We need an EEG hand rehabilitation robot system for stroke wards. The patient tries to move the hand, the EEG picks up the attempt, and the machine then bends the strapped wrist. A therapist runs it from a computer and prints the report. Plan on 100 systems a year. The wrist drive must give 5 N m and reach 3.5 degrees a second, with a 0.5 kg hand on it. Adults' grips centre 60 to 80 mm from the wrist. Each of them should get at least 35 degrees of flexion and 65 of extension. The wrist should sit 75 to 90 cm above the floor, and the forearm support has to take 100 N. A spasm must never be met with more than 8 N m, and the hand must not drop if the power fails. The patient needs a stop of their own.

Whatever stands under the arm gets 50 x 50 cm of floor, because a wheelchair is parked there. Everything has to roll through an 80 cm door, and the lot should weigh under 125 kg. It gets wiped with disinfectant between patients. IEC 60601-1 applies, including the push test for stability. Supply is 230 V, 560 W at most. We need at least 21 EEG channels in the 10-20 layout, on 1.5 mm touch-proof sockets (DIN 42802).

These are already chosen: a 23 inch screen with VESA 100, an ultra-slim computer (390 wide, 180 deep, 72 high), a compact laser printer (392 x 215 x 260), and a wireless keyboard and mouse. The work surface should take 100 N of leaning. We are a small builder of hospital equipment, mostly metalwork and bench assembly. At this volume we won't pay for steel moulds, and one fitter puts each system together.

The designer's answer:

**1. What the loads come to**

- A 0.5 kg hand at 105 mm needs 0.5 N m. The grip adds about as much, so some 4 N m of the 5 are left for a stiff joint.
- On the forearm support the worst case is 100 N on the pad's far end.
- The push test applies 15 % of the unit's weight at its top.

**2. Three stations instead of one trolley**

One trolley would put 18 kg of computer goods and a mains transformer where the wheelchair stands, right beside the electrode leads. I split the system into a wrist unit on a pedestal, a computer cart and an EEG stand. Each can then stand where it is used: at the hand, by the therapist and near the head.

**3. A small pedestal that stays upright**

- The castor stems sit at the very ends of the base's arms, 368 x 376 mm apart. With all wheels trailing inward, the lever toward the patient is 188 - 20 - about 7 mm of offset = 161 mm.
- At an estimated 34.5 kg that gives 338 N x 0.161 m = 54.4 N m. With the crank fully up, its tip stands at 0.98 m and the test asks 50.8 N x 0.98 m = 49.8 N m. Stems 20 mm farther in would give only 338 N x 0.141 m = 47.7 N m.
- Weight nearly drops out of that test, but it decides what a real shove does. The base is therefore solid cast iron, about 15 kg. A 2 kg sheet base would let the unit tip at about 35 N instead of 56 N.
- A folded and welded 2 mm steel column, 100 x 154 mm, carries the table. Its head plate has four ears under the deck's inner posts, so the deck's load goes into the column and hardly bends the tray's 2 mm floor.

**4. A drive that holds without power**

- A 36 mm planetary gear motor alone gives 3 N m. That is too little, and it would need a brake.
- I add a single-start worm, module 1 and 16 mm pitch diameter, on a 50-tooth bronze wheel. Its lead angle is atan(1/16) = 3.6 degrees, which holds the hand at standstill.
- Speed is 3,000 rpm / (100 x 50) = 0.6 rpm, or 3.6 degrees/s.
- At about 37 % worm efficiency, 5 N m asks 5 / (50 x 0.37) = 0.27 N m of the gear motor. The Oldham coupling is rated 1.7 N m and the wheel 10 N m.

**5. A torque limit that doesn't depend on electronics**

- A current limit alone would trust a processor and the gears' friction. The wheel therefore runs between two friction linings on a hub keyed to the shaft.
- A disc spring presses them with 1,430 N: 2 x 0.118 x 1,430 N x 17.9 mm = 6 N m. Run in and set on the bench, it should stay within 5.3 to 6.8 N m.
- The angle magnet and limit cam sit on the output shaft, so they stay true when the clutch slips.

**6. The shaft and its overhang**

At the shortest reach, 6.8 N m means 124 N at the grip, 80 mm in front of the front bearing's middle. That is 10 N m, or 30 MPa in the 15 mm shaft. The front 6002 bearing carries about 350 N from this, and up to 460 N with the worm's push on the wheel. The second bearing sits 44 mm behind it, in the gear lid.

**7. Crank travel and room for fingers**

- The grip slides from 55 to 105 mm. The hand lies about 28 mm above the crank's line, so its angle changes with reach.
- With the crank running from 65 degrees below level to 55 above, a 60 mm reach gets 40 degrees of flexion and 80 of extension. An 80 mm reach gets 46 and 74.
- At the bottom the grip's knob stays 195 - 155 x sin 65 - 12.5 = 42 mm above the deck, which is room for a finger.
- Two limit switches open the motor lead just past the range. A lug on the lid stops the cam 5.5 degrees past it.

**8. The forearm rest**

- A slide, a strut and two pivots set the pad. Plain friction joints would creep under an arm, so each pivot has 72 face teeth, 5 degrees apart.
- With the strut at its lowest, 100 N on the pad's end is 176 mm from the lower pivot, about 18 N m. On an 11.75 mm mean radius with 30 degree flanks, that pushes the teeth apart with 0.9 kN. The pad also sits 19 mm to one side of the teeth, so the 1 kN that an M6 star knob gives at 1.2 N m would be enough only with the teeth's friction. The lower pivot therefore has a clamping lever: 2.4 N m on its M6 stud gives about 2 kN. The pivot stands 52 mm above the deck, so the 45 mm lever turns clear of it.
- Slide rod, strut and eyes are 42CrMo4.

**9. The patient's stop, leads and supply**

- A latching, normally closed handset on a 1.7 m coiled lead feeds a relay with a pole in each motor lead.
- Mains enters low on the column and feeds a 24 V, 50 W supply in the tray. The 24 V, data and stop leads rise through the deck and the hollow drive support.
- The data link is to cross two optocouplers and 5 mm of bare board. The controller's circuit, with these and the stop's relay, isn't drawn yet.
- An uncut clear membrane closes the keys and display against disinfectant.

**10. The cart**

- A solid iron base would weigh about 0.21 m² x 50 mm x 7.2 = 76 kg and break the mass limit. This one is hollow, with a 5 mm top.
- The 84 x 90 mm aluminium column carries an 8 mm head plate. With 100 N on the handle and the hung shelf loaded, the plate sees some 90 MPa beside its window, even if the ribs do nothing.
- A 500 VA isolating transformer feeds the 475 W of computer goods, which asks a power factor of 475 / 500 = 0.95 of them. That has to be measured; if it is lower, the transformer must be larger.
- The screen slides 130 mm. Two springs of 110 N, each rubbing on two faces, drag with about 65 N against its 46 N, so it doesn't fall when the knobs are loose.
- The worktop also has two knobs, three buttons and a jack socket.

**11. The EEG stand**

- A five-arm cast aluminium base and a 32 mm tube carry the headbox, which leans back 20 degrees, and a basket for the electrodes.
- The face has 19 scalp and two ear sockets in the 10-20 layout, plus eight single sockets and four rows of twelve.
- An 8 mm barrier, crossed only by 5 kV parts, is to separate the patient from USB once the amplifier's circuit is drawn.

**How the pieces are made at 100 a year**

- Iron and aluminium bases: sand cast, with draft and milling stock on the iron bases' pads.
- Trays, column, brackets and plates: laser cut and folded, with bend reliefs. Threads are tapped in sheet of 2 mm or more, or come with press nuts.
- Gear case, lid and flange: milled, with aligned bores cut in one set-up.
- Shaft, hubs and worm: turned. The worm wheel is bought.
- Drive housing: sintered nylon. Headbox: printed resin. Both are painted and need no mould.
- Worktop and shelf: thermoformed from 4 mm ABS over steel trays. The handle is routed.
- Pad cover: thermoformed from 1 mm polyurethane sheet and glued down all round. Grip rolls: cut from foam and sprayed with a polyurethane skin.
- The cart's two columns: sawn from their own extrusions.
- Bought: castors, gear motor, bearings, clutch linings and spring, supply, transformer, switches and sockets.

**Assembly and service**

1. Stack and set the clutch on its hub, fit it to the shaft, and close the gear case.
2. Screw the worm into the wheel, clamp its flanged bearing, then add coupling and motor.
3. Add cam, switches and sensor, bolt the case to the chassis, slide the housing over and close it from behind.
4. Fit hub, crank and grip, then mount drive and rest on the deck. Deck, support and chassis are 151 mm high together, too much for a stock M6 screw, so four threaded rods clamp them. They are screwed into the chassis and staked there before the case is bolted on, and take self-locking nuts under the deck.
5. Build base, column and wired tray, and screw the deck on from below.
6. Build the cart upward from its base, then the stand.
7. Test earthing, leakage, clutch torque, both limit switches and the stop.

For service, the rear cover bares the switches and sensor, and the mains inlet comes out with its plate.

**Check against the brief**

- 5 N m: met by calculation, since the clutch's low end is 5.3; to be tested on each clutch.
- 3.5 degrees/s: 3.6 by ratio, at the gear motor's nominal 30 rpm. With 3 % spare, the speed has to be measured at 5 N m; if it falls short, the gear motor needs a lower ratio.
- 35 and 65 degrees: met, at worst 40 and 74.
- Spasm under 8 N m: 6.8 by calculation within the crank's travel, to be tested on each clutch. Missed on the hard stops, where the clutch can't give way. An overload release between hub and crank must let go there, between 6.8 and 8 N m, and catch again only at its old angle, or sensor and stops no longer fit the wrist; so narrow a band has to be tested. Let go at the lower stop, the grip's knob could swing straight down, to 195 - 155 - 12.5 = 27.5 mm above the deck, which is room for a finger. A drive 15 mm lower would leave only 12.5 mm.
- Hand held without power: worm angle 3.6 degrees; to be tested under vibration.
- Patient's stop: handset, lead and socket are in the model, but the relay that cuts the motor isn't. It has to be drawn and the stop tested. The holster hangs on the front of the table, toward the patient and within reach of the free hand. At the back it would serve only a patient who already holds the handset.
- Wrist height: met, 843 mm, but fixed. The chair has to adjust.
- Forearm 100 N: to be tested, with the lower pivot's lever pulled to 2.4 N m.
- Worktop 100 N: the head plate holds by calculation, some 90 MPa against the 235 MPa yield of its S235; handle and worktop to be tested.
- Floor space: met, about 49 x 49 cm with castors swung out.
- Door: met; the cart is widest at 73 cm.
- Mass: estimated at 93 to 113 kg; to be weighed.
- Push test, pedestal: met by calculation, 54.4 against 49.8 N m with the crank fully up. That is only 9 % spare, so it has to be tested.
- Push test, cart: met by calculation sideways with the screen fully up and all castors turned inward, 275 - 30 = 245 mm of lever against 0.15 x 1.49 m = 224 mm. That is under a tenth to spare, with the computer off the middle, so it has to be tested. Stems 35 mm farther in would leave only 210 mm. Forward is close to the limit and to be tested: the centre of mass may lie at most 285 - 30 - 224 = 31 mm ahead of the castors' middle, and its place has to be worked out.
- Push test, EEG stand: its 240 mm arms give 240 x cos 36 - 17 = 177 mm of lever against 159, if the test is asked of a 7 kg unit. Arms of 200 mm would give 145 mm and fail. The headbox's overhang takes some of the 177 mm, so it is to be tested.
- Other IEC 60601-1 tests: to be done.
- 560 W: 475 W, about 30 W of transformer loss and 55 W for the wrist unit come to the limit; to be measured.
- 21 channels: the face has the 21 sockets. The amplifier's circuit isn't drawn yet and must have as many channels.
- Movement on an EEG attempt, therapist's control and report: not shown. The software for computer and controller has to be written and tried.
- Computer goods: they fit, the 392 mm printer in a 442 mm tray and the screen on a VESA 100 yoke, but the computer's bay is 76 mm high, so a taller replacement won't go in.
- Disinfectant: to be tested on the painted shells and on the sealed polyurethane skins of rolls and pad. Bare foam and a fabric cover would soak it up. The webbing straps do, so wiping alone doesn't clean them, and this need stays open. Either they become wipeable straps with buckles, or the ward swaps them for washed ones after each patient. The buyer has to be asked; the model has only one set, and swapping needs enough for a day's patients.
- No steel moulds: met, though the cart's two columns and its slot covers need extrusion dies.
- One fitter: not shown. Lifting the iron cart base, and the table top with its drive, has to be tried single-handed.

There is no torque sensor. Overload is to be judged from motor current, by a controller program that the model lacks, with the clutch behind it.

**A spasm on the hard stops**

The model that follows doesn't have the overload release between hub and crank. How it lets go between 6.8 and 8 N m, and how it finds its old angle again, has to be worked out and tried. No patient should be strapped in before that, because a spasm on a hard stop can strain the wrist.

design.py (build123d, millimetres) builds the pieces and their assembly, and ends with product, the parts list, where each made piece names the folder of its shop programs. Its other words: bodies: what moves as one, the first standing still; joins: how the copies of a body hold; joints: a tree, each at 0 in the pose drawn; after: joints that move first; holds_by: the pair that keeps a setting, or hand, or load; stops: copies that meet at the end of a range; couples: gears, screws, belts and cables; springs: their two ends; cables: drawn only; order: each copy with the way it comes from, and how far; show: about six seconds of the product at work; comes_out: pulls right out; bends: pressed aside as the other moves; carries: the load of its use; yearly: how many are made in a year; spec: the ratings, loads, sizes and flows of such a product; turn: leaves its place by turning; lead: screwed in along its way; drives: what moves each axis; tools: tool points with their payload. Part 1 of 6:

FILE: design.py
"""EEG hand rehabilitation system: a wrist motion unit on its pedestal, a computer cart and an EEG stand."""

import math

from build123d import *


# ---- The three stations on the floor
PEDESTAL = Location((480, -480, 0), (0, 0, 22))
CART = Location((0, 0, 0), (0, 0, -24))
STAND = Location((-528, -512, 0), (0, 0, 40))

# ---- Threads and fits
PITCH = {2: 0.4, 3: 0.5, 4: 0.7, 5: 0.8, 6: 1, 8: 1.25, 10: 1.5, 12: 1.75}
CORE = {2: 1.6, 3: 2.5, 4: 3.3, 5: 4.2, 6: 5, 8: 6.8, 10: 8.5, 12: 10.2}
CLEAR = {2: 2.4, 3: 3.4, 4: 4.5, 5: 5.5, 6: 6.6, 8: 9, 10: 11}
SUNK_HEAD = 2.24  # ISO 10642, times the thread
PRESS, PIN_PRESS, SLIP, KEYED_PLAY, LEAD_IN = 0.04, 0.02, 0.04, 0.03, 0.5
TAPPING, PILOT, BOSS_D = 2.9, 2.3, 8  # thread-forming screws in plastic
CAST_STOCK, SPOT_FACE_D, SPOT_FACE_DEPTH = 2.5, 18, 1.5  # the iron bases' pads are milled, and the seats of their screws' heads
BOARD_T, FILM_T, WEBBING_T, CABLE_D, CLINCH_D = 1.6, 0.3, 1.5, 24, 5.4  # CABLE_D: the hole of a cable grommet
CORD_D = 45  # the hole of a split grommet; a moulded IEC 60320 plug passes it
TAPE_T, WEBBING_PLAY = 1, 0.6  # hook tape and loop tape, each as mated; the room beside a bar
LOOP_LAYER, HOOK_LAYER, WEBBING_LAP = (WEBBING_T + TAPE_T) / 2, (WEBBING_T + 3 * TAPE_T) / 2, WEBBING_T + 2 * TAPE_T  # from the middle of a strap to its tapes and its tails
TAG_T, LOCK_T, STUD_FLANGE = 0.8, 0.5, 1  # ring terminals, their serrated washers, and the flange of a weld stud

# ---- Castors: wheel, width, tyre, height, trail, stem, stem length, boss
CART_CASTOR = dict(d=100, w=64, tyre=18, h=128, trail=30, stem=12, length=20, boss=40)
PEDESTAL_CASTOR = dict(d=55, w=46, tyre=14, h=63, trail=20, stem=10, length=15, boss=18)
STAND_CASTOR = dict(d=46, w=40, tyre=13, h=54, trail=17, stem=8, length=12, boss=18)

# ---- Pedestal
BASE_X, BASE_Z = 14, PEDESTAL_CASTOR["h"]
BASE_BODY, BASE_PAD = (164, 212), (140, 164)
BASE_ARM_W, BASE_ARM_ROOT, BASE_ARM_TIP, BASE_CASTOR = 64, (52, 76), (174, 178), (184, 188)  # the castors' stems stand at the very ends, for the push test of IEC 60601-1
BASE_H, BASE_PAD_H, BASE_PARTING, BASE_BOSS_D, BASE_BOSS_H, DRAFT = 26, 34, 20, 26, 1, 2
COLUMN_Z, COLUMN_T = BASE_Z + BASE_PAD_H, 2
COLUMN_X0, COLUMN_X1, COLUMN_W, FLARE_X, FLARE_H = -16, 84, 154, -48, 120
COLUMN_PLATE_T, COLUMN_BOLT_Y, FOOT_BOLT_X, HEAD_BOLT_X = 8, 52, (-26, 62), (6, 62)
COLUMN_X = (COLUMN_X0 + COLUMN_X1) / 2
COLUMN_HEAD_T, HEAD_LEDGE, HEAD_EAR_W, DECK_POSTS = 5, 4, 22, (64, 88)  # the deck's inner posts, from the column's middle
COLUMN_CABLE, COLUMN_CABLE_D = (36, 0), 36
HATCH_Z, HATCH, CONNECTOR_PLATE, CONNECTOR_SCREWS = 105, (56, 110), (86, 138), (35, 61)
INLET_Z, INLET_CUT, DATA_Z = 78, (27.5, 47.5), 143  # IEC 60320 C14 with switch and two fuses
SOCKET_D, DATA_SOCKET_D = 12, 16  # GX12 and GX16
PLATE_EARTH_AT, COLUMN_EARTH_AT = (-16, 117), (-16, 140)  # y and z
DECK_Z, DECK, DECK_T, DECK_R = 648, (380, 296), 10, 3
EDGE_T, EDGE_H, EDGE_GAP = 2, 22, 0.6
TRAY, TRAY_H, TRAY_T = (374, 290), 65, 2
TRAY_Z = DECK_Z - DECK_T - TRAY_H
COLUMN_H = TRAY_Z - COLUMN_HEAD_T - COLUMN_Z
DECK_SCREWS, SPACER_D, SPACER_WALL, DECK_EARTH_AT = (166, 124), 10, 2, (30, -110)
SUPPLY_AT, SUPPLY, SUPPLY_HOLES, SUPPLY_ENDS, SUPPLY_PITCH = (-100, -40), (99, 82, 30), 55, 5, 9.5
EARTH_AT, VENTS_AT, VENTS, VENT_PITCH, VENT = (-15, -100), [(-130, 60), (130, 20)], 6, 10, (40, 4)
SIDE_GRIP_AT, SIDE_GRIP, SIDE_GRIP_SCREWS = (-184, -20), (54, 130, 12), (14, 40)
HOLSTER_X, HOLSTER_Z, HOLSTER_H, HOLSTER_SCREW, HANDSET_D, HANDSET_L = -120, -12, 44, 10, 26, 70
STOP_SOCKET_X, STOP_SOCKET_Z, COIL_R, COIL_TURNS, COIL_PITCH = 84, 22, 14, 18, 7  # the handset's coiled lead is 1.7 m long

# ---- Drive: the origin lies on the wrist axis, in the housing's front face
AXIS = (63, -16, 843)
DRIVE = PEDESTAL * Pos(AXIS)
FLEXION, EXTENSION, HAND_ANGLE = 50, 70, 15  # of the wrist; the hand lies on top of the rolls, so far above the crank's line at the longest reach
WRIST_RANGE = (-FLEXION - HAND_ANGLE, EXTENSION - HAND_ANGLE)  # of the crank
HOUSING_X, HOUSING_FLOOR, HOUSING_DEPTH, COVER_DEPTH = (-192, 46), -63, 100, 8
HOUSING_TOP, HOUSING_SLOPE = 34, 11  # height at the low end, degrees
HOUSING_R, HOUSING_EDGE_R, HOUSING_WALL = (14, 28, 44, 14), (11, 7), 3
HOUSING_BOSS_D, HOUSING_BOSS_H, FELT_D, FELT_T = 62, 2, 30, 3
COVER_SCREWS = [(-186, 18), (-186, -46), (40, 28), (40, -28)]
KEYPAD, KEYPAD_ALONG = (120, 70), 90
KEYPAD_PLANE = Pos(HOUSING_X[0], HOUSING_DEPTH / 2, HOUSING_TOP) * Rot(0, -HOUSING_SLOPE, 0) * Pos(KEYPAD_ALONG, 0, 0)
BLUE_KEYS = [(u, v) for u in (-40, -24) for v in (0, 20)]
YELLOW_KEYS = [(-8, 22), (-8, 6), (-8, -10), (21, -25), (41, -25)]
GREEN_KEYS = [(-36, -25)]
KEYS, KEY_D = BLUE_KEYS + YELLOW_KEYS + GREEN_KEYS, 10
DISPLAY_AT, DISPLAY = (28, 8), (34, 36)
MEMBRANE_T, EMBOSS_D, EMBOSS_H, KEY_GAP = 0.3, 13, 0.8, 0.1
KEYPAD_SUNK, KEY_TOP = MEMBRANE_T + FILM_T, EMBOSS_H - MEMBRANE_T - KEY_GAP
CONTROLLER, CONTROLLER_DROP, CONTROLLER_SCREWS = (124, 76), 9, (56, 33)
PORTS = {"supply": (-45, 31), "data": (-19, 34), "stop": (4, 31), "motor": (-55, 8), "upper limit": (14, 31), "lower limit": (25, 31), "sensor": (38, 31)}  # sockets under the board, no two alike
SUPPORT_X, SUPPORT, SUPPORT_WALL, SUPPORT_SCREWS = -92, (140, 80), 3, (40, 33)
SUPPORT_PIN, SUPPORT_ROD = (5, 16), (6, 165)
SUPPORT_PINS = [(s * (SUPPORT[0] / 2 - 2 * SUPPORT_WALL), s * (SUPPORT[1] / 2 - 2 * SUPPORT_WALL)) for s in (-1, 1)]  # in two inside corners
CHASSIS_X, CHASSIS_W, CHASSIS_T, CHASSIS_CABLE = (-176, 18), 78, 6, (-112, 71)
CHASSIS_Z = HOUSING_FLOOR + HOUSING_WALL
SUPPORT_H = AXIS[2] + CHASSIS_Z - DECK_Z
FLOOR_SCREWS = [(-170, 50), (-2, 76)]
MODULE, TEETH, WORM_D, PRESSURE_ANGLE, BACKLASH = 1, 50, 16, 20, 0.04
WORM_LEAD = math.pi * MODULE
WORM_Y, WORM_Z = 42, -(TEETH * MODULE + WORM_D) / 2
WHEEL_D, WHEEL_W, WHEEL_BORE = (TEETH + 3) * MODULE, 10, 26
LINING_D, LINING_T, PRESSURE_PLATE_T, CLUTCH_FLANGE_T = 44, 1.5, 3, 4  # the slip clutch
DISC_SPRING, DISC_SPRING_FREE, DISC_SPRING_L = (25.4, 50, 1.25), 2.85, 1.9  # DIN 2093 C 50, set on the flat of its curve at 1,430 N
CLUTCH_THREAD, CLUTCH_PITCH, CLUTCH_NUT, TAB_WASHER, TAB_W, TAB_R = 25, 1.5, (38, 7), (32, 42, 1.25), 5, 10.5  # DIN 981 KM5 and DIN 5406 MB5
CASE_X, CASE_Y, CASE_Z, CASE_R = (-44, 33), (8, 63), (CHASSIS_Z + CHASSIS_T, 38), (3, 8, 14, 6)
CASE_ROOM_D, CASE_ROOM_Y, LID_T, LID_SPIGOT = 56, 21, 6, 8
LID_SCREWS = [(-37, 31), (25, 27), (26, -21), (-37, -6)]
CASE_SCREWS = [(x, y) for x in (-14, 10) for y in (23, 57)]
MAIN_BEARING, WORM_BEARING, BEARING_FLANGE = (15, 32, 9, 20.4), (8, 22, 7, 12.5), (25, 1.5)  # 6002, 608, and the flange of an F608
MAIN_SEAT, JOURNAL_FIT, END_FLOAT = MAIN_BEARING[1], 0.005, 0.2  # H7, k5
FRONT_BEARING_Y, REAR_BEARING_Y, BEARING_LIP_D, LID_LIP_D, CLUTCH_Y = 11, 55, 27, 22, 22
SHAFT_D, SHAFT_Y, COLLAR_D, KEY_W, KEY_DEPTH, KEYWAY_TO = 15, (-22.5, 81), 20, 5, 3, 9.8  # DIN 6885
SLEEVE_BORE, KEYED_BORE = SHAFT_D + 0.1, SHAFT_D + KEYED_PLAY
FLANGE_W, FLANGE_PILOT, FLANGE_RECESS, FLANGE_PILOT_D, FLANGE_BORE, FLANGE_SCREW = 42, 2, 2.3, 38, 20.5, 16.5
MOTOR_D, MOTOR_GEAR, MOTOR_CAN, MOTOR_SHAFT, MOTOR_FLAT, MOTOR_SHAFT_L = 36, 39.5, 57, 8, 3, 20
MOTOR_BOSS_D, MOTOR_BOSS_H, MOTOR_PCD = 22, 2.5, 28
WORM_THREAD, WORM_RELIEF, WORM_NECK_D = 12, 7, 12
COUPLING_D, COUPLING_HUB, COUPLING_DISC, TENON, COUPLING_PLAY = 19, 7, 8, (5, 3.5), 0.2  # Oldham, 19 x 22
NEAR_X, FAR_X = -WORM_THREAD - WORM_RELIEF - WORM_BEARING[2], CASE_X[1] - WORM_BEARING[2]
WORM_X = (NEAR_X - 1 - COUPLING_HUB, CASE_X[1] - 0.5)  # it ends short of the far bearing's face, so that the washer clamps the ring
MOTOR_X = WORM_X[0] - COUPLING_DISC - MOTOR_SHAFT_L
FLANGE_T = CASE_X[0] - MOTOR_X
RETAINER_T, RETAINER_SCREW = 2, 16.5
LID_Y = CASE_Y[1] + LID_T
CAM_Y, CAM_T, CAM_R, CAM_HUB_R, FINGER_L, FINGER_W = LID_Y + 1, 8, 16.5, 11, 22, 6
STOP_R, STOP_HALF, STOP_H = (CAM_HUB_R + 0.6, 21), 20, CAM_T + 1  # the hard stop on the lid: radii, half angle, height
FINGER_AT = -sum(WRIST_RANGE) / 2  # from the keyway: the finger sweeps evenly about the motor's side
CAM_SCREW_AT = FINGER_AT + 60
SWITCH_AT = (WRIST_RANGE[1] - WRIST_RANGE[0]) / 2
STOP_AT = SWITCH_AT + 5.5  # the switches open 1 to 5 degrees past the range
SWITCH_R, SWITCH_PITCH, SWITCH_TOP, SWITCH_T = 28, 9.5, 7.3, 6.4
LEVER_FREE, LEVER_AT_END = 13.6, 9.8  # the lever's tip above the switch's screws; it trips at 8 to 9.6
SENSOR_SCREWS, SENSOR_SPACER = [(26, 8), (26, -8)], 15

# ---- Hub, crank and grip
CRANK_Y, CRANK_T, CRANK_W, CRANK_ROOT_D = -4, 6, 20, 48
HUB_SPIGOT_D, HUB_D, HUB_T, HUB_STEP_D, HUB_STEP_T, HUB_NOSE, HUB_PCD = 24, 52, 6, 42, 4, 3, 35
HUB_L = CRANK_T + HUB_T + HUB_STEP_T + HUB_NOSE
CAP_D, CAP_L, PRY_GAP = 30, 10, 1
GRIP_R, GRIP_TRAVEL, GRIP_PITCH, GRIP_L = 100, (-45, 5), 38, 98  # 55 to 105 from the wrist axis; the middle of an adult's grip lies at 60 to 80
GRIP_PIN, GRIP_KNOB, HUB_GAP = 8, 50, 1.5  # the knob stands on the carrier's tail, 25 or more from housing and deck at every reach
GRIP_PLATE_W, CARRIER_T, END_PLATE_T, GRIP_ROD_D, ROLL_D = 27, 6, 4, 10, 25
GRIP_BAR, STRAP_SLOT = (21, 27), 4.5  # the bar above each plate's slot, which the strap goes round
HAND_STRAP_W, HAND_STRAP_H, HAND_STRAP_R, HAND_TAPE_FROM, HAND_TAIL_GAP = 40, 46, 10, 31, 16
GRIP = DRIVE * Pos(GRIP_R, CRANK_Y - CRANK_T, 0) * Rot(90, 0, 0)  # z runs along the rods

# ---- Forearm rest
GUIDE_Y, GUIDE_H, GUIDE_D, GUIDE_WALL, GUIDE_SEAT = -70, 21, 16, 1.5, 10
CLAMP_X, CLAMP, CLAMP_FOOT, FOOT_T, CLAMP_SCREWS, CLAMP_KNOB = -82, (32, 24, 33), (-29, 63, 30), 4, (-22, 56), -7
POST_X, POST_L, POST_COLLAR_D, POST_STEM, POST_FOOT, POST_SCREW = 84, 18, 22, 10, 46, 17.5
GUIDE_X = (CLAMP_X + CLAMP[0] / 2 - GUIDE_SEAT, POST_X - POST_L / 2 + GUIDE_SEAT)
SLIDE_D, SLIDE_L, SLIDE_FLAT, REST_TRAVEL, WELD_PLAY = 12, 140, 4.4, (-40, 5), 0.1
GUIDE_PINS, GUIDE_PIN, GUIDE_GROOVE, GROOVE_FLOOR, GROOVE_FROM = (-11, 1), (4, 18), 4.05, 2.7, 33  # two pins run in a groove under the slide rod
PIVOT_X, PIVOT_RISE, STRUT_L, STRUT_ANGLE, STRUT_D = -148, 31, 110, 37, 10
LUG_R, LUG_T, EYE_D, EYE_L, EYE_SEAT = 13, 16, 26, 18, 5
LUG_RISE, LUG_FLARE, LUG_SCREW = 39, 25, 20
STRUT_OFFSET = EYE_L / 2
RING_TEETH, RING_BORE, RING_TIP, RING_FLOOR, RING_ANGLE = 72, 21, 0.35, 0.8, 60  # face teeth of both pivots, 5 degrees apart
STRUT_LEVER = (45, 22)  # reach and height of the lower pivot's lever, which turns clear of deck and slide knob
RING_LIFT, PIVOT_STUD = 1.25, 30  # the teeth part when the knob is undone by so much; the length of its stud
LUG_BORE, LIMIT_R, LIMIT_PIN, LIMIT_DEPTH, LIFT_RANGE, TILT_RANGE = 6.2, 8, 4, 4.5, (-5, 25), (-15, 15)
LOWER_PIVOT = PEDESTAL * Pos(PIVOT_X, GUIDE_Y + LUG_T / 2, DECK_Z + GUIDE_H + PIVOT_RISE) * Rot(90, 0, 0)  # z points to the knob
STRUT = LOWER_PIVOT * Rot(0, 0, STRUT_ANGLE)
UPPER_PIVOT = STRUT * Pos(STRUT_L, 0, 0) * Rot(0, 0, -STRUT_ANGLE)
REST, REST_T, REST_R, REST_OFFSET, REST_BAR = (166, 114), 4, 6, (0, -19), 5
CUSHION, CUSHION_R, CUSHION_T, COVER_T = (164, 92), 12, 15, 1  # the cover's glued rim lies clear of the strap slots
REST_AT = UPPER_PIVOT * Rot(-90, 0, 0) * Pos(*REST_OFFSET, LUG_RISE)
ARM_STRAP_W, ARM_STRAP_H, ARM_STRAP_X, ARM_STRAP_R, ARM_TAPE_FROM, ARM_TAIL_GAP = 50, 64, (-38, 26), (16, 60), 19, 20

# ---- Cart
WHEELBASE, CART_BASE_Z, CART_BASE_H, CART_WALL, LEG_W = (275, 285), CART_CASTOR["h"], 50, 5, 56
CART_PARTING, CART_PAD_H = CART_BASE_H - CART_WALL, 3
WAIST_X, WAIST_Y, WAIST_R, APRON_Y, APRON_BOW, BACK_Y, BASE_RIB_Y = 202, (50, 120), 120, -150, 30, 200, (-80, 10)
TREAD, TREAD_T = (135, 38), 2
MAST_Y, MAST, MAST_WALL, MAST_R, MAST_PORTS, PORT_D = 129, (84, 90), 5, 9, (32, 35), 14
MAST_Z = CART_BASE_Z + CART_BASE_H + CART_PAD_H
MAST_IN_Z, MAST_OUT_Z = 480, 770
PRINTER_TRAY_Z, PRINTER_TRAY_W, PRINTER_TRAY_FRONT, PRINTER_TRAY_T = 226, 446, -235, 2
PRINTER_TRAY_SIDE, PRINTER_TRAY_BACK, TRAY_POSTS, TRAY_POST_D, TRAY_POST_WALL = 46, 180, (125, -110), 16, 3
MAST_SCREW_X, PRINTER_TRAY_SCREW_Z, CART_EARTH_AT = 16, (270, 380), (-62, 300)
PRINTER_VENT, PRINTER_VENT_Y = (280, 110), -30  # under the printer
PRINTER_WINDOW, PRINTER_WINDOW_AT = (90, 120), (125, 90)  # behind the printer, for its exhaust air
TRANSFORMER, TRANSFORMER_Z, TRANSFORMER_EAR = (150, 90, 190), 215, 12
WORKTOP_Z, WORKTOP_W, WORKTOP_Y, WORKTOP_H, WORKTOP_R = 880, 560, (-320, 80), 35.5, 14
SHELL_T, SHELL_DRAFT, SHELL_EDGE_R, SEAM = 3.1, 3, 8, 0.3
FIELD_W, FIELD_Y, FIELD_DEPTH, FIELD_R = 528, (-282, 62), 2.7, 14  # the sunk field inside the worktop's rim
FIELD_Z = WORKTOP_Z - FIELD_DEPTH
HANDLE_SIDE, HANDLE_BOW, HANDLE_R, HANDLE_SCREW_X, HANDLE_SCREW_Z = 105, 25, 55, (-190, -65, 65, 190), 860
HANDLE_SLOT, HANDLE_SLOT_W, HANDLE_SLOT_Y = 222, 42, (-44, -70)
PAN_Z, PAN_W, PAN_BACK, PAN_T, PAN_H, PAN_FRONT_H = 812, 510, 66, 1.5, 36, 60
PAN_POSTS, PAN_POST_D, PAN_CABLES = [(s * x, y) for s in (-1, 1) for x, y in ((235, -250), (170, 38))], 24, [(-140, -60), (140, -60)]
HEAD_PLATE_T, HEAD_PLATE_W, HEAD_PLATE_Y, CROSSBAR = 8, 170, (-160, 178), (390, 60)
HEAD_WINDOW, HEAD_WINDOW_Y = (80, 130), -55  # between the ribs
CROSSBAR_WINDOW, CROSSBAR_WINDOW_X = (76, 26), 143
RIB_X, RIB_SCREW_Y, RIB_T, RIB_FLANGE, RIB_END = HANDLE_SCREW_X[1:3], (-140, 40), 2.5, (-10, 13), 55
HEAD_PLATE_SCREWS = [(x, y) for x in RIB_X for y in RIB_SCREW_Y]
MAST_H = PAN_Z - HEAD_PLATE_T - MAST_Z
KNOBS_AT, BUTTONS_AT, GROMMET_AT, JACK_AT = [(-240, -122), (-240, -74)], [(-243, -212 + 22 * k) for k in range(3)], (205, 15), (-282, 860)
POT_D, BUTTON_D, BUTTON_RIM, GROMMET_D, JACK_D = 7, 12, 15, 20, 10
PANEL_FILM, PANEL_FILM_AT = (40, 200), (-239, -152)
PANEL_AT, PANEL_BOARD, PANEL_SCREWS, PANEL_STANDOFF = (-135, -5), (76, 48), (33, 19), 12
PANEL_PORTS, PANEL_USB = [(-30, -6), (-30, 7), (0, -17), (-8, -17), (-16, -17)], (17, -17)  # two knobs and three buttons
SHELF_Z, SHELF_W, SHELF_Y, SHELF_BOW, SHELF_H, SHELF_R = 736, 486, (-405, -157), 35, 24, 25
CARRIER_Z, CARRIER_W, CARRIER_Y, HANGER_Y, HANGER_FLANGE, HANGER_T = 710, 398, (-390, 30), -150, 24, 2
HANGER_SCREWS = [(x * (CARRIER_W + HANGER_FLANGE + 2) / 2, y) for x in (-1, 1) for y in (-130, 10)]
CARRIER_WINDOWS = {-65: (320, 130), -270: (160, 150)}  # by their middles: the computer's cords pass the rear one
SHELF_POSTS = [(x, y) for x in (-110, 110) for y in (-360, -180)]
SHELF_SIDE_Y, SHELF_SIDE_Z, SHELF_STAY = (-370, -180), 722, 40
SLEEVE, SLEEVE_Y, SLEEVE_T, SLEEVE_FLANGE, DRAWER_T = (300, 200, 32), -400, 1.5, 20, 1
SLEEVE_SCREWS = [(x * (SLEEVE[0] + SLEEVE_FLANGE + 4) / 2, SLEEVE_Y + y) for x in (-1, 1) for y in (25, SLEEVE[1] - 25)]
CATCH_D, CATCH_T, CATCH_Z, DRAWER_TRAVEL, DRAWER_STOP_Y = 16, 4.5, 15, 140, 184
DRAWER = (SLEEVE[0] - 8, SLEEVE[1] + 2.5 * SLEEVE_T - CATCH_T, SLEEVE[2] - 5.5)
RISER_Y, RISER, RISER_WALL, RISER_R, RISER_PORTS, RISER_TOP = 125, (112, 66), 3, 12, (45, 22), 1355
RISER_FOOT, RISER_FOOT_T, RISER_FOOT_SCREWS, RISER_CAP_T, RISER_CABLE_Z = (156, 76), 6, (68, 26), 3, 1170
RISER_Z, RISER_FACE = PAN_Z + RISER_FOOT_T, RISER_Y - RISER[1] / 2
SLOT_X, SLOT_W, SLOT_ROOM = 26, 8, (16, 10.5)
SLOT_BAR, SLIDER, SLIDER_T, SLIDER_Z, SLIDER_SCREW = (15, 8, 160), (90, 170), 4, 1175, 70
SHOULDER, DRAG_SPRING_D, DRAG_WIRE, DRAG_COILS, DRAG_FREE = (6, 20), 10, 1.6, 4, 17  # ISO 7379
DRAG_SPRING_L = SHOULDER[1] - RISER_WALL - SLIDER_T
MONITOR_TRAVEL, MONITOR_TILT = (RISER_TOP - 130 - SLIDER_Z - SLOT_BAR[2] / 2, RISER_TOP - SLIDER_Z - SLOT_BAR[2] / 2), (-10, 10)
LIFT_STOP_Z, STOP_RIB = SLIDER_Z + sum(MONITOR_TRAVEL) / 2, (9, 8)
TILT_Y, TILT_Z, TILT_PIN_R, WASHER_T = RISER_FACE - 20, 1230, 16, 1.6
VESA, VESA_PLATE, MONITOR_BACK = 100, 120, TILT_Y - 20  # VESA MIS-D 100
MONITOR, MONITOR_BEZEL, MONITOR_T = (520, 322), 15, 30
CORD_CLIP, CORD_CLIP_AT = (16, 12), (92, -14, -136)  # on the monitor's back
HOOK_Z, HOOK, HOOK_SCREWS = 1020, (80, 30, 56), (22, 44)
KEYBOARD_AT, KEYBOARD, KEY_PITCH, MOUSE_AT = (-26, -158), (342, 220, 12), (18, 30), (196, -150)
COMPUTER_AT, COMPUTER = (25, -350), (390, 180, 72)
PRINTER_AT, PRINTER = (2, -168), (392, 215, 260)

# ---- EEG stand
STAR_R, STAR_Z, STAR_ARMS, STAR_TURN = 240, STAND_CASTOR["h"], 5, -116
STAR_SECTIONS = [(10, 36, 73), (84, 32, 67), (168, 28, 49), (STAR_R, 24, 23)]  # radius, width and top of an arm
STAR_UNDER = [(26, 48), (131, 37), (229, 10)]  # radius and height of an arm's underside
STAR_HUB_D, STAR_HUB_Z, STAR_TIP_D, STAR_TIP_H = 52, (24, 76), 27, 24
POLE_D, POLE_WALL, POLE_TOP, PLUG_D, PLUG_L, PLUG_LAP = 32, 1.5, 900, 25, 30, 20
POLE_Z = STAR_Z + STAR_HUB_Z[1]
POLE_CAP_D, POLE_CAP_BORE, POLE_CAP_GRIP, POLE_CAP_T, POLE_CAP_SCREW = 44, POLE_D + 0.4, 45, 12, 9
HEADBOX, HEADBOX_R, HEADBOX_DEPTH, HEADBOX_SPLIT, HEADBOX_WALL, HEADBOX_EDGE_R = (244, 200), 24, 42, 26, 2.5, 7
HEAD_LEAN, HEAD_BEND_Y, HEAD_ABOVE_BEND, BRACKET_T, BRACKET_SCREWS = 20, -72, 45, 3, (30, 18)
BRACKET = STAND * Pos(0, 0, POLE_TOP + POLE_CAP_T)
BRACKET_FACE = Pos(0, HEAD_BEND_Y, BRACKET_T / 2) * Rot(90 - HEAD_LEAN, 0, 0) * Pos(0, HEAD_ABOVE_BEND, BRACKET_T / 2)
HEAD = BRACKET * BRACKET_FACE * Pos(0, 0, HEADBOX_DEPTH)  # z comes out of the face
OVERLAY, OVERLAY_R, SCALP_AT, SCALP_PITCH = (226, 182), 16, (-11, 36), (18, 17)
SCALP = [(SCALP_AT[0] + u * SCALP_PITCH[0], SCALP_AT[1] + v * SCALP_PITCH[1]) for v, row in ((2, (-1, 1)), (1, range(-2, 3)), (0, range(-2, 3)), (-1, range(-2, 3)), (-2, (-1, 1))) for u in row]  # 10-20 system
EARS = [(SCALP_AT[0] + u * SCALP_PITCH[0], SCALP_AT[1]) for u in (-3, 3)]
AUX_X = 87
AUX = [(AUX_X + u, v) for u, v in ((-8, 46), (8, 46), (-15, 29), (15, 29), (0, 17), (-15, 1), (0, 1), (15, 1))]
SOCKETS, EEG_SOCKET_D = SCALP + EARS + AUX, 6  # DIN 42802
STRIP_ROWS, STRIP_WAYS, STRIP_PITCH = [(SCALP_AT[0], -19 - 10.5 * k) for k in range(4)], 12, 11
STRIP_SOCKETS = [(u + (k - (STRIP_WAYS - 1) / 2) * STRIP_PITCH, v) for u, v in STRIP_ROWS for k in range(STRIP_WAYS)]
ROUND_KEYS, ROUND_KEY_D, ROUND_KEY_EYE = [(AUX_X - 13, -24), (AUX_X + 13, -24), (AUX_X, -45)], 16, 7
LAMPS, HEAD_KEYS = [(42, 70), (64, 70), (10, -69), (26, -69), (42, -69)], [(-63, -69), (-45, -69)]
HEADBOX_SCREWS, HEAD_SOCKET_AT, INSERT_HOLE = (104, 86), (70, -76), (4.1, 7)
SOCKET_BOARD, SOCKET_BOARD_DROP = (222, 158), 12
SOCKET_BOARD_SCREWS = [(x, y) for x in (-104, 104) for y in (-70, 70)] + [(-60, -4), (40, -4)]
AMPLIFIER, AMPLIFIER_Z, AMPLIFIER_SCREWS, SHIELD, SHIELD_X, SHIELD_T = (170, 104), -32, (79, 46), (44, 88, 6), -32, 0.5
RIBBON_X, USB_AT = (-92, -70), (72, -38)
RIBBON_FOLD = [(-69, -24), (-64, -20), (-56, -21), (-10, -22), (10, -28), (15, -22), (10, -16), (0, -17), (-10, -18), (-64, -18), (-74, -18), (-86, -24), (-91, -20)]  # x and z of the slack that lets it be plugged in with the shells apart
BASKET, BASKET_Z, BASKET_R, RIM_R, RIM_D, WIRE_D, WELD_SINK = (210, 110, 112), 560, 8, 10, 5, 3, 0.04
CROSS_WIRES, CROSS_PITCH, LONG_WIRES, LONG_PITCH = 8, 25, 4, 22
BASKET_PLATE, BASKET_PLATE_Z, BAND_T, BAND_W, BAND_SCREW = (84, 6, 32), 642, 1.5, 24, 29
ELECTRODE_X = 10
BASKET_AT = STAND * Pos(0, POLE_D / 2 + BASKET_PLATE[1] + WIRE_D / 2 + BASKET[1] / 2, BASKET_Z)


# ---- Features that many pieces share
X, Y, Z = Vector(1, 0, 0), Vector(0, 1, 0), Vector(0, 0, 1)
UP, DOWN = (Align.CENTER, Align.CENTER, Align.MIN), (Align.CENTER, Align.CENTER, Align.MAX)
CUT = Mode.SUBTRACT


def facing(point, way, x=None):
    return Plane(point, x_dir=x, z_dir=way).location


def corners(x, y, *z, about=(0, 0)):
    return [(about[0] + i * x, about[1] + j * y, *z) for i in (-1, 1) for j in (-1, 1)]


def level(points, z):
    return [(x, y, z) for x, y in points]


def polar(r, degrees):
    return r * math.cos(math.radians(degrees)), r * math.sin(math.radians(degrees))


def block(x0, x1, y0, y1, z0, z1, mode=Mode.ADD):
    with Locations(((x0 + x1) / 2, (y0 + y1) / 2, (z0 + z1) / 2)):
        Box(abs(x1 - x0), abs(y1 - y0), abs(z1 - z0), mode=mode)


def boss(d, points, way, length, mode=Mode.ADD):
    with Locations(*[facing(p, way) for p in points]):
        Cylinder(d / 2, length, align=UP, mode=mode)


def hole(d, points, way, depth):
    boss(d, points, way, depth, CUT)


def tapped(d, points, way, depth):
    """A blind thread, with the core hole two pitches deeper."""
    hole(d, points, way, depth)
    hole(CORE[d], points, way, depth + 2 * PITCH[d])


def mouth(d, points, way, size=LEAD_IN):
    """A 90 degree countersink or lead-in on a hole of diameter d."""
    with Locations(*[facing(p, way) for p in points]):
        Cone(d / 2 + size, d / 2, size, align=UP, mode=CUT)


def countersunk(d, points, way, depth):
    hole(CLEAR[d], points, way, depth)
    mouth(CLEAR[d], points, way, (SUNK_HEAD * d - CLEAR[d]) / 2)


def outline(points, radii):
    """A polygon with a radius at each corner."""
    with BuildSketch() as shape:
        Polygon(*points, align=None)
        for p, r in zip(points, radii):
            if r:
                fillet(shape.vertices().sort_by_distance(p)[0], r)
    face = shape.face()
    return face if face.normal_at().Z > 0 else -face


def beside(points, by):
    """The line that runs so far to the left of these points."""
    p = [Vector(q) for q in points]
    ways = [(b - a).normalized() for a, b in zip(p, p[1:])]
    return [tuple(q + Z.cross(a + b) / (1 + a.dot(b)) * by)[:2] for q, a, b in zip(p, [ways[0], *ways], [*ways, ways[-1]])]


def fold(points, t, r):
    """The section of sheet t thick, folded along these mid-line points with the inside radius r, or a list of one for each bend."""
    p = [Vector(q) for q in points]
    turns = [(b - a).cross(c - b).Z > 0 for a, b, c in zip(p, p[1:], p[2:])]
    bends = list(zip(r if isinstance(r, list) else [r] * len(turns), turns))
    return outline(beside(points, -t / 2) + beside(points, t / 2)[::-1], [0, *[r + t * k for r, k in bends], 0, 0, *[r + t * (not k) for r, k in bends[::-1]], 0])


def channel(width, height, t, r=None):
    side = (width - t) / 2
    return fold([(-side, height), (-side, t / 2), (side, t / 2), (side, height)], t, r or t)


def pan(length, width, height, t):
    """Four walls folded up from a floor on z = 0, with reliefs in the closed corners."""
    bend, gap = 2 * t + t / 2, 0.5
    extrude(Plane.XZ * channel(length, height, t), width / 2 - bend, both=True)
    extrude(Plane.YZ * channel(width, height, t), length / 2 - bend, both=True)
    for side in (-1, 1):
        block(-length / 2 + gap, length / 2 - gap, side * (width / 2 - t), side * width / 2, bend + t, height)
        block(side * (length / 2 - t), side * length / 2, -width / 2 + t + gap, width / 2 - t - gap, bend + t, height)


def half_section(*steps):
    """The half section of a round piece about z, from (diameter, z) pairs."""
    with BuildSketch(Plane.XZ) as shape:
        Polygon(*[(d / 2, z) for d, z in steps], align=None)
    return shape.sketch


def slab(size, r, z0, z1, at=(0, 0), mode=Mode.ADD):
    with BuildSketch(Plane.XY.offset(z0)) as shape:
        with Locations(at):
            RectangleRounded(*size[:2], r)
    extrude(shape.sketch, z1 - z0, mode=mode)


def tube(d, wall, length):
    Cylinder(d / 2, length, align=UP)
    Cylinder(d / 2 - wall, length, align=UP, mode=CUT)


def top_edges(part):
    return part.edges().group_by(Axis.Z)[-1]


def bottom_edges(part):
    return part.edges().group_by(Axis.Z)[0]


# ---- Pedestal
PEDESTAL_CASTORS = corners(*BASE_CASTOR)
FOOT_BOLTS = [(x, y) for x in FOOT_BOLT_X for y in (-COLUMN_BOLT_Y, COLUMN_BOLT_Y)]
HEAD_BOLTS = [(x, y) for x in HEAD_BOLT_X for y in (-COLUMN_BOLT_Y, COLUMN_BOLT_Y)]
INNER_POSTS = corners(*DECK_POSTS, about=(COLUMN_X, 0))
SPACERS = corners(*DECK_SCREWS) + INNER_POSTS
PAD_X = (FLARE_X + COLUMN_X1) / 2 - BASE_X
SUPPORT_AT = (AXIS[0] + SUPPORT_X, AXIS[1] + HOUSING_DEPTH / 2)
GUIDE_SCREWS = [(CLAMP_X + x, GUIDE_Y) for x in CLAMP_SCREWS] + [(POST_X, GUIDE_Y + y) for y in (-POST_SCREW, POST_SCREW)]
GRIP_SCREWS = [(SIDE_GRIP_AT[0] + SIDE_GRIP_SCREWS[0], SIDE_GRIP_AT[1] + s * SIDE_GRIP_SCREWS[1]) for s in (-1, 1)]
SUPPLY_SCREWS = [(s * SUPPLY_HOLES / 2, 0, 0) for s in (-1, 1)]
HOLSTER_SCREWS = [(HOLSTER_X + s * HOLSTER_SCREW, TRAY_T - TRAY[1] / 2, STOP_SOCKET_Z) for s in (-1, 1)]
PLATE_SCREWS = [(COLUMN_X1 + COLUMN_T, y, z) for y, z in corners(*CONNECTOR_SCREWS, about=(0, HATCH_Z))]


def leg(a, b, width):
    a, b = Vector(a), Vector(b)
    with Locations((a + b) / 2):
        SlotCenterToCenter((b - a).length, width, rotation=math.degrees(math.atan2(b.Y - a.Y, b.X - a.X)))


def pedestal_plan():
    with BuildSketch() as plan:
        Rectangle(*BASE_BODY)
        for root, tip in zip(corners(*BASE_ARM_ROOT), corners(*BASE_ARM_TIP)):
            leg(root, tip, BASE_ARM_W)
        fillet([v for v in plan.vertices() if abs(v.X) < BASE_BODY[0] / 2 + 1 and abs(v.Y) < BASE_BODY[1] / 2 + 1], 10)
    return plan.sketch


def pedestal_casting():
    """The base as it leaves the sand: solid, so that its weight steadies the unit."""
    parting = Plane.XY.offset(BASE_PARTING)
    with BuildPart() as base:
        extrude(parting * pedestal_plan(), BASE_H - BASE_PARTING, taper=DRAFT)
        fillet(top_edges(base), 3)
        extrude(parting * -pedestal_plan().face(), BASE_PARTING - BASE_BOSS_H, taper=DRAFT)
        with Locations(*level(PEDESTAL_CASTORS, 0)):
            Cone(BASE_BOSS_D / 2, BASE_BOSS_D / 2 + BASE_BOSS_H, BASE_BOSS_H, align=UP)  # seats of the castors
        with BuildSketch(Plane.XY.offset(BASE_H)):
            RectangleRounded(BASE_BODY[0] - 8, BASE_BODY[1] - 8, 4)
        with BuildSketch(Plane.XY.offset(BASE_PAD_H)) as pad:
            with Locations((PAD_X, 0)):
                RectangleRounded(*BASE_PAD, 4)
        loft()
        extrude(pad.sketch, CAST_STOCK, taper=DRAFT)
    return base.part


def make_pedestal_base():
    bolts = [(x - BASE_X, y) for x, y in FOOT_BOLTS]
    with BuildPart() as base:
        add(pedestal_casting())
        split(bisect_by=Plane.XY.offset(BASE_PAD_H), keep=Keep.BOTTOM)
        tapped(10, level(PEDESTAL_CASTORS, 0), Z, PEDESTAL_CASTOR["length"] + 3)
        hole(CLEAR[8], level(bolts, 0), Z, BASE_PAD_H)
        hole(SPOT_FACE_D, level(bolts, BASE_BOSS_H), Z, SPOT_FACE_DEPTH)
    return base.part


def make_column():
    side, back = (COLUMN_W - COLUMN_T) / 2, COLUMN_X1 - COLUMN_T / 2
    with BuildPart() as column:
        extrude(fold([(FLARE_X, -side), (back, -side), (back, side), (FLARE_X, side)], COLUMN_T, COLUMN_T), COLUMN_H)
        with BuildSketch(Plane.XZ):
            Polygon((FLARE_X, 0), (COLUMN_X0, FLARE_H), (COLUMN_X0, COLUMN_H), (FLARE_X, COLUMN_H), align=None)
        extrude(amount=COLUMN_W, both=True, mode=CUT)
        with BuildSketch(Plane.YZ.offset(COLUMN_X1)):
            with Locations((0, HATCH_Z)):
                RectangleRounded(*HATCH, 5)
        extrude(amount=-COLUMN_T, mode=CUT)
        hole(4, PLATE_SCREWS, -X, 2 * COLUMN_T)
    return column.part


def make_connector_plate():
    """It is wired on the bench with inlet, data socket and earth stud, and then closes the column's hatch."""
    with BuildPart() as plate:
        slab(CONNECTOR_PLATE, 5, 0, COLUMN_T, at=(0, HATCH_Z))
        with Locations((0, INLET_Z)):
            Box(*INLET_CUT, COLUMN_T, align=UP, mode=CUT)
        hole(DATA_SOCKET_D + 0.2, [(0, DATA_Z, 0)], Z, COLUMN_T)
        hole(CLEAR[4], corners(*CONNECTOR_SCREWS, 0, about=(0, HATCH_Z)), Z, COLUMN_T)
    return plate.part


def make_column_front():
    t = COLUMN_T
    with BuildPart() as front:
        extrude(Plane.XZ * fold([(FLARE_X + 0.6 * t, t / 5), (COLUMN_X0 + t / 2, FLARE_H), (COLUMN_X0 + t / 2, COLUMN_H)], t, t), COLUMN_W / 2 - t, both=True)
    return front.part


def make_column_foot():
    x0, x1 = FLARE_X + 5, COLUMN_X1 - COLUMN_T - 0.2
    with BuildPart() as plate:
        slab((x1 - x0, COLUMN_W - 2 * COLUMN_T - 0.4), 3, 0, COLUMN_PLATE_T, at=((x0 + x1) / 2, 0))
        hole(8, level(FOOT_BOLTS, 0), Z, COLUMN_PLATE_T)
    return plate.part


def make_column_head():
    """It lies on the column's walls, and its ears carry the deck by four posts: the tray's floor takes no load."""
    half = ((COLUMN_X1 - COLUMN_X0) / 2, COLUMN_W / 2)
    with BuildPart() as plate:
        with BuildSketch() as plan:
            with Locations((COLUMN_X, 0)):
                Rectangle(*[2 * (h + HEAD_LEDGE) for h in half])
            for root, post in zip(corners(*[h - HEAD_EAR_W / 2 for h in half], about=(COLUMN_X, 0)), INNER_POSTS):
                leg(root, post, HEAD_EAR_W)
            fillet([v for v in plan.vertices() if any(abs(abs(p) - h - HEAD_LEDGE) < 0.01 for p, h in zip((v.X - COLUMN_X, v.Y), half))], 6)
        extrude(amount=COLUMN_HEAD_T)
        hole(6, level(HEAD_BOLTS, 0), Z, COLUMN_HEAD_T)
        hole(CLEAR[5], level(INNER_POSTS, 0), Z, COLUMN_HEAD_T)
        hole(COLUMN_CABLE_D, level([COLUMN_CABLE], 0), Z, COLUMN_HEAD_T)
    return plate.part


def make_table_tray():
    with BuildPart() as tray:
        pan(*TRAY, TRAY_H, TRAY_T)
        for d, points in ((CLEAR[6], HEAD_BOLTS), (COLUMN_CABLE_D + 8, [COLUMN_CABLE]), (CLEAR[5], SPACERS), (CLEAR[3], [(SUPPLY_AT[0] + x, SUPPLY_AT[1]) for x, _, _ in SUPPLY_SCREWS]), (CLEAR[3], GRIP_SCREWS), (4, [EARTH_AT])):
            hole(d, level(points, 0), Z, TRAY_T)
        with BuildSketch():
            with Locations(*VENTS_AT):
                with GridLocations(0, VENT_PITCH, 1, VENTS):
                    SlotOverall(*VENT)
        extrude(amount=TRAY_T, mode=CUT)
        hole(SOCKET_D + 0.2, [(STOP_SOCKET_X, -TRAY[1] / 2, STOP_SOCKET_Z)], Y, TRAY_T)
        hole(CLEAR[3], HOLSTER_SCREWS, -Y, TRAY_T)
    return tray.part


def make_deck():
    with BuildPart() as deck:
        slab(DECK, DECK_R, -DECK_T, 0)
        tapped(5, level(SPACERS, -DECK_T), Z, 6.3)
        mouth(5, level(SPACERS, -DECK_T), Z)
        tapped(4, level([DECK_EARTH_AT], -DECK_T), Z, 5.8)
        hole(4, level(GUIDE_SCREWS, 0), -Z, DECK_T)
        hole(SUPPORT_PIN[0] - PIN_PRESS, [(SUPPORT_AT[0] + x, SUPPORT_AT[1] + y, 0) for x, y in SUPPORT_PINS], -Z, DECK_T)
        hole(CLEAR[6], corners(*SUPPORT_SCREWS, 0, about=SUPPORT_AT), -Z, DECK_T)
        hole(CABLE_D, [(AXIS[0] + CHASSIS_CABLE[0], AXIS[1] + CHASSIS_CABLE[1], 0)], -Z, DECK_T)
    return deck.part


def make_deck_edge():
    with BuildPart() as edge:
        slab((DECK[0] + 2 * EDGE_T, DECK[1] + 2 * EDGE_T), DECK_R + EDGE_T, -EDGE_H, 0)
        slab(DECK, DECK_R, -EDGE_H, 0, mode=CUT)
        block(-EDGE_GAP / 2, EDGE_GAP / 2, 0, DECK[1], -EDGE_H, 0, CUT)  # the ends meet at the back
    return edge.part


def make_deck_spacer():
    with BuildPart() as spacer:
        tube(SPACER_D, SPACER_WALL, TRAY_H - TRAY_T)
    return spacer.part


def make_side_grip():
    with BuildPart() as grip:
        slab(SIDE_GRIP, 16, -SIDE_GRIP[2], 0)
        fillet(bottom_edges(grip), 5)
        fillet(top_edges(grip), 2)
        slab((22, SIDE_GRIP[1] - 30), 8, -SIDE_GRIP[2], -4, at=(-8, 0), mode=CUT)  # finger hollow
        hole(PILOT, [(x - SIDE_GRIP_AT[0], y - SIDE_GRIP_AT[1], 0) for x, y in GRIP_SCREWS], -Z, 9)
    return grip.part


def make_holster():
    centre = HANDSET_D / 2 + 9
    with BuildPart() as holster:
        block(-HOLSTER_SCREW - 5, HOLSTER_SCREW + 5, 0, centre, 0, HOLSTER_H)
        boss(HANDSET_D + 6, [(0, centre, 0)], Z, HOLSTER_H)
        hole(HANDSET_D + 1, [(0, centre, 3)], Z, HOLSTER_H)
        mouth(HANDSET_D + 1, [(0, centre, HOLSTER_H)], -Z, 1)
        block(-4, 4, centre - 4, centre + HANDSET_D, 0, HOLSTER_H, CUT)  # the lead slips in here
        hole(PILOT, [(s * HOLSTER_SCREW, 0, STOP_SOCKET_Z - HOLSTER_Z) for s in (-1, 1)], Y, 9)
    return holster.part


# ---- Drive
def make_drive_support():
    with BuildPart() as support:
        slab(SUPPORT, 2 * SUPPORT_WALL, 0, SUPPORT_H)
        slab([s - 2 * SUPPORT_WALL for s in SUPPORT], SUPPORT_WALL, 0, SUPPORT_H, mode=CUT)
    return support.part


def make_chassis():
    with BuildPart() as chassis:
        slab((CHASSIS_X[1] - CHASSIS_X[0], CHASSIS_W), 5, 0, CHASSIS_T, at=(sum(CHASSIS_X) / 2, HOUSING_DEPTH / 2))
        hole(6, corners(*SUPPORT_SCREWS, 0, about=(SUPPORT_X, HOUSING_DEPTH / 2)), Z, CHASSIS_T)
        mouth(6, corners(*SUPPORT_SCREWS, 0, about=(SUPPORT_X, HOUSING_DEPTH / 2)), Z, 1)
        hole(SUPPORT_PIN[0] - PIN_PRESS, [(SUPPORT_X + x, HOUSING_DEPTH / 2 + y, 0) for x, y in SUPPORT_PINS], Z, CHASSIS_T)
        hole(4, level(FLOOR_SCREWS, 0), Z, CHASSIS_T)
        hole(CABLE_D, level([CHASSIS_CABLE], 0), Z, CHASSIS_T)
        countersunk(4, level(CASE_SCREWS, 0), Z, CHASSIS_T)
    return chassis.part


def across(points, y):
    return [(x, y, z) for x, z in points]


def housing_body(inset, y0=None, y1=None):
    """The housing's skin, or what lies that far inside it; cut square at y0 or y1."""
    slope = math.radians(HOUSING_SLOPE)
    x0, x1, floor = HOUSING_X[0] + inset, HOUSING_X[1] - inset, HOUSING_FLOOR + inset
    top = [(x, HOUSING_TOP + (x - HOUSING_X[0]) * math.tan(slope) - inset / math.cos(slope)) for x in (x1, x0)]
    with BuildPart() as body:
        extrude(Plane.XZ.offset(-inset) * outline([(x0, floor), (x1, floor), *top], [r - inset for r in HOUSING_R]), -(HOUSING_DEPTH - 2 * inset))
        fillet(body.edges().group_by(Axis.Y)[0], HOUSING_EDGE_R[0] - inset)
        fillet(body.edges().group_by(Axis.Y)[-1], HOUSING_EDGE_R[1] - inset)
        if y0:
            split(bisect_by=Plane.XZ.offset(-y0), keep=Keep.BOTTOM)
        if y1:
            split(bisect_by=Plane.XZ.offset(-y1), keep=Keep.TOP)
    return body.part


def on(place, points):
    return [(place * Pos(p)).position for p in points]

def make_housing():
    seam, normal = HOUSING_DEPTH - COVER_DEPTH, Plane(KEYPAD_PLANE).z_dir
    board_screws = on(KEYPAD_PLANE, corners(*CONTROLLER_SCREWS, -CONTROLLER_DROP))
    with BuildPart() as housing:
        add(housing_body(0, y1=seam))
        add(housing_body(HOUSING_WALL), mode=CUT)
        with Locations(facing((0, 0, 0), -Y)):
            Cone(HOUSING_BOSS_D / 2, HOUSING_BOSS_D / 2 - HOUSING_BOSS_H, HOUSING_BOSS_H, align=UP)
        boss(FELT_D + 6, [(0, HOUSING_WALL, 0)], Y, FELT_T)  # seat of the felt ring
        hole(FELT_D + 0.2, [(0, HOUSING_WALL, 0)], Y, FELT_T)
        hole(COLLAR_D + 2, [(0, -HOUSING_BOSS_H, 0)], Y, HOUSING_BOSS_H + HOUSING_WALL)
        boss(BOSS_D, across(COVER_SCREWS, seam), -Y, 16)
        hole(PILOT, across(COVER_SCREWS, seam), -Y, 12)
        boss(BOSS_D - 1, board_screws, normal, CONTROLLER_DROP - HOUSING_WALL + 0.5)
        hole(PILOT, board_screws, normal, CONTROLLER_DROP - 2)
        with Locations(KEYPAD_PLANE):
            Box(KEYPAD[0] + 0.6, KEYPAD[1] + 0.6, KEYPAD_SUNK, align=DOWN, mode=CUT)
            with Locations(DISPLAY_AT):
                Box(DISPLAY[0] + 0.8, DISPLAY[1] + 0.8, HOUSING_WALL + 0.1, align=DOWN, mode=CUT)
        hole(KEY_D + 0.8, on(KEYPAD_PLANE, level(KEYS, 0)), -normal, HOUSING_WALL + 0.1)
        block(SUPPORT_X - SUPPORT[0] / 2 - 0.5, SUPPORT_X + SUPPORT[0] / 2 + 0.5, (HOUSING_DEPTH - SUPPORT[1]) / 2 - 0.5, seam, HOUSING_FLOOR, CHASSIS_Z + 1, CUT)
        hole(CLEAR[4], level(FLOOR_SCREWS, HOUSING_FLOOR), Z, HOUSING_WALL)
    return housing.part


def make_housing_cover():
    seam = HOUSING_DEPTH - COVER_DEPTH
    with BuildPart() as cover:
        add(housing_body(HOUSING_WALL + 0.3, y0=seam - 2.5))  # lip
        hole(BOSS_D + 1, across(COVER_SCREWS, seam), -Y, 3)
        block(SUPPORT_X - SUPPORT[0] / 2 - 2, SUPPORT_X + SUPPORT[0] / 2 + 2, 0, seam, HOUSING_FLOOR, CHASSIS_Z + CHASSIS_T, CUT)
        add(housing_body(0, y0=seam))
        add(housing_body(HOUSING_WALL + 2, y0=seam - 3), mode=CUT)
        add(housing_body(HOUSING_WALL, y0=seam + 1.5), mode=CUT)
        boss(BOSS_D + 1, across(COVER_SCREWS, seam), Y, COVER_DEPTH - 2.5)
        hole(CLEAR[3], across(COVER_SCREWS, seam), Y, COVER_DEPTH)
        hole(6.4, across(COVER_SCREWS, seam + 3), Y, COVER_DEPTH)
    return cover.part


def make_keypad_film():
    """The coloured layer of the keypad, with adhesive on both faces."""
    with BuildPart() as film:
        slab(KEYPAD, 2, -FILM_T, 0)
        hole(KEY_D + 0.4, level(KEYS, 0), -Z, FILM_T)
        slab([s + 0.4 for s in DISPLAY], 1, -FILM_T, 0, at=DISPLAY_AT, mode=CUT)
    return film.part


def embossed(size, top, depth):
    """A flat with a pillow over each key."""
    with BuildPart() as body:
        slab(size, 0.5, top - depth, top)
        with Locations(*level(KEYS, top)):
            Cone(EMBOSS_D / 2, KEY_D / 2, EMBOSS_H, align=UP)
    return body.part


def make_keypad_membrane():
    """Clear and uncut: it closes keys and display, and is wiped with the housing."""
    with BuildPart() as membrane:
        add(embossed(KEYPAD, 0, MEMBRANE_T))
        add(embossed(KEYPAD, -MEMBRANE_T, MEMBRANE_T), mode=CUT)
    return membrane.part


def board(size, screws):
    slab(size, 3, 0, BOARD_T)
    hole(3.2, level(screws, 0), Z, BOARD_T)


def make_controller_board():
    with BuildPart() as pcb:
        board(CONTROLLER, corners(*CONTROLLER_SCREWS))
    return pcb.part


def make_felt_ring():
    with BuildPart() as ring:
        tube(FELT_D, (FELT_D - COLLAR_D) / 2 + 0.6, FELT_T)  # it presses on the hub's spacer
    return ring.part


FLANGE_SCREWS = corners(FLANGE_SCREW, FLANGE_SCREW)
MOTOR_SCREWS = [polar(MOTOR_PCD / 2, 45 + 90 * k) for k in range(4)]
WORM_AXIS = facing((0, WORM_Y, WORM_Z), X, Z)  # x is up, z runs from the motor to the far bearing
SWITCHES = [Pos(0, LID_Y, 0) * Rot(90, 0, 0) * Rot(0, 0, 180 + s * SWITCH_AT) * Pos(SWITCH_R, s * (FINGER_W / 2 + LEVER_AT_END), -SWITCH_T / 2) * Rot(90 + 90 * s, 0, 0) for s in (-1, 1)]
SWITCH_SCREWS = [(p.X, p.Z) for place in SWITCHES for p in on(place, [(-SWITCH_PITCH / 2, 0, 0), (SWITCH_PITCH / 2, 0, 0)])]


def case_plan():
    return outline([(CASE_X[0], CASE_Z[0]), (CASE_X[1], CASE_Z[0]), (CASE_X[1], CASE_Z[1]), (CASE_X[0], CASE_Z[1])], CASE_R)


def make_gear_case():
    """The worm has one plain bore: its far bearing is held by its flange, and the near one floats."""
    rear, (left, right) = (0, CASE_Y[1], 0), [(x, WORM_Y, WORM_Z) for x in CASE_X]
    with BuildPart() as case:
        extrude(Plane.XZ.offset(-CASE_Y[1]) * case_plan(), CASE_Y[1] - CASE_Y[0])
        hole(CASE_ROOM_D, [rear], -Y, CASE_Y[1] - CASE_ROOM_Y)
        hole(MAIN_SEAT, [rear], -Y, CASE_Y[1] - FRONT_BEARING_Y)
        hole(BEARING_LIP_D, [rear], -Y, CASE_Y[1] - CASE_Y[0])
        mouth(CASE_ROOM_D, [rear], -Y)
        mouth(MAIN_SEAT, [(0, CASE_ROOM_Y, 0)], -Y)
        hole(WORM_BEARING[1], [left], X, CASE_X[1] - CASE_X[0])
        hole(FLANGE_PILOT_D, [left], X, FLANGE_RECESS)
        hole(BEARING_FLANGE[0] + 0.5, [right], -X, BEARING_FLANGE[1])
        mouth(WORM_BEARING[1], [(CASE_X[0] + FLANGE_RECESS, WORM_Y, WORM_Z)], X)
        mouth(WORM_BEARING[1], [(CASE_X[1] - BEARING_FLANGE[1], WORM_Y, WORM_Z)], -X, 0.3)
        tapped(4, across(LID_SCREWS, CASE_Y[1]), -Y, 7.5)
        tapped(4, on(WORM_AXIS, level(FLANGE_SCREWS, CASE_X[0])), X, 8.5)
        tapped(4, level(CASE_SCREWS, CASE_Z[0]), Z, 7.5)
        tapped(3, [(CASE_X[1], WORM_Y + s * RETAINER_SCREW, WORM_Z) for s in (-1, 1)], -X, 7)
    return case.part


def sector(r, half, about=0):
    return Polygon((0, 0), *[polar(2 * r, about + k * half) for k in (-1, 0, 1)], align=None, mode=Mode.PRIVATE)


def make_gear_lid():
    inner = (0, CASE_Y[1] - LID_SPIGOT, 0)
    with BuildPart() as lid:
        extrude(Plane.XZ.offset(-LID_Y) * case_plan(), LID_T)
        boss(CASE_ROOM_D - SLIP, [inner], Y, LID_SPIGOT)
        chamfer(lid.edges().group_by(Axis.Y)[0], LEAD_IN)
        with BuildSketch(Plane.XZ.offset(-LID_Y)) as stop:
            Circle(STOP_R[1])
            Circle(STOP_R[0], mode=CUT)
            add(sector(STOP_R[1], STOP_HALF), mode=Mode.INTERSECT)
        extrude(stop.sketch, -STOP_H)
        hole(MAIN_SEAT, [inner], Y, REAR_BEARING_Y + MAIN_BEARING[2] + END_FLOAT - inner[1])
        hole(LID_LIP_D, [inner], Y, LID_SPIGOT + LID_T)
        mouth(MAIN_SEAT, [inner], Y)
        hole(CLEAR[4], across(LID_SCREWS, LID_Y), -Y, LID_T)
        tapped(3, across(SENSOR_SCREWS, LID_Y), -Y, 4.5)
        tapped(2, across(SWITCH_SCREWS, LID_Y), -Y, 4.3)
    return lid.part
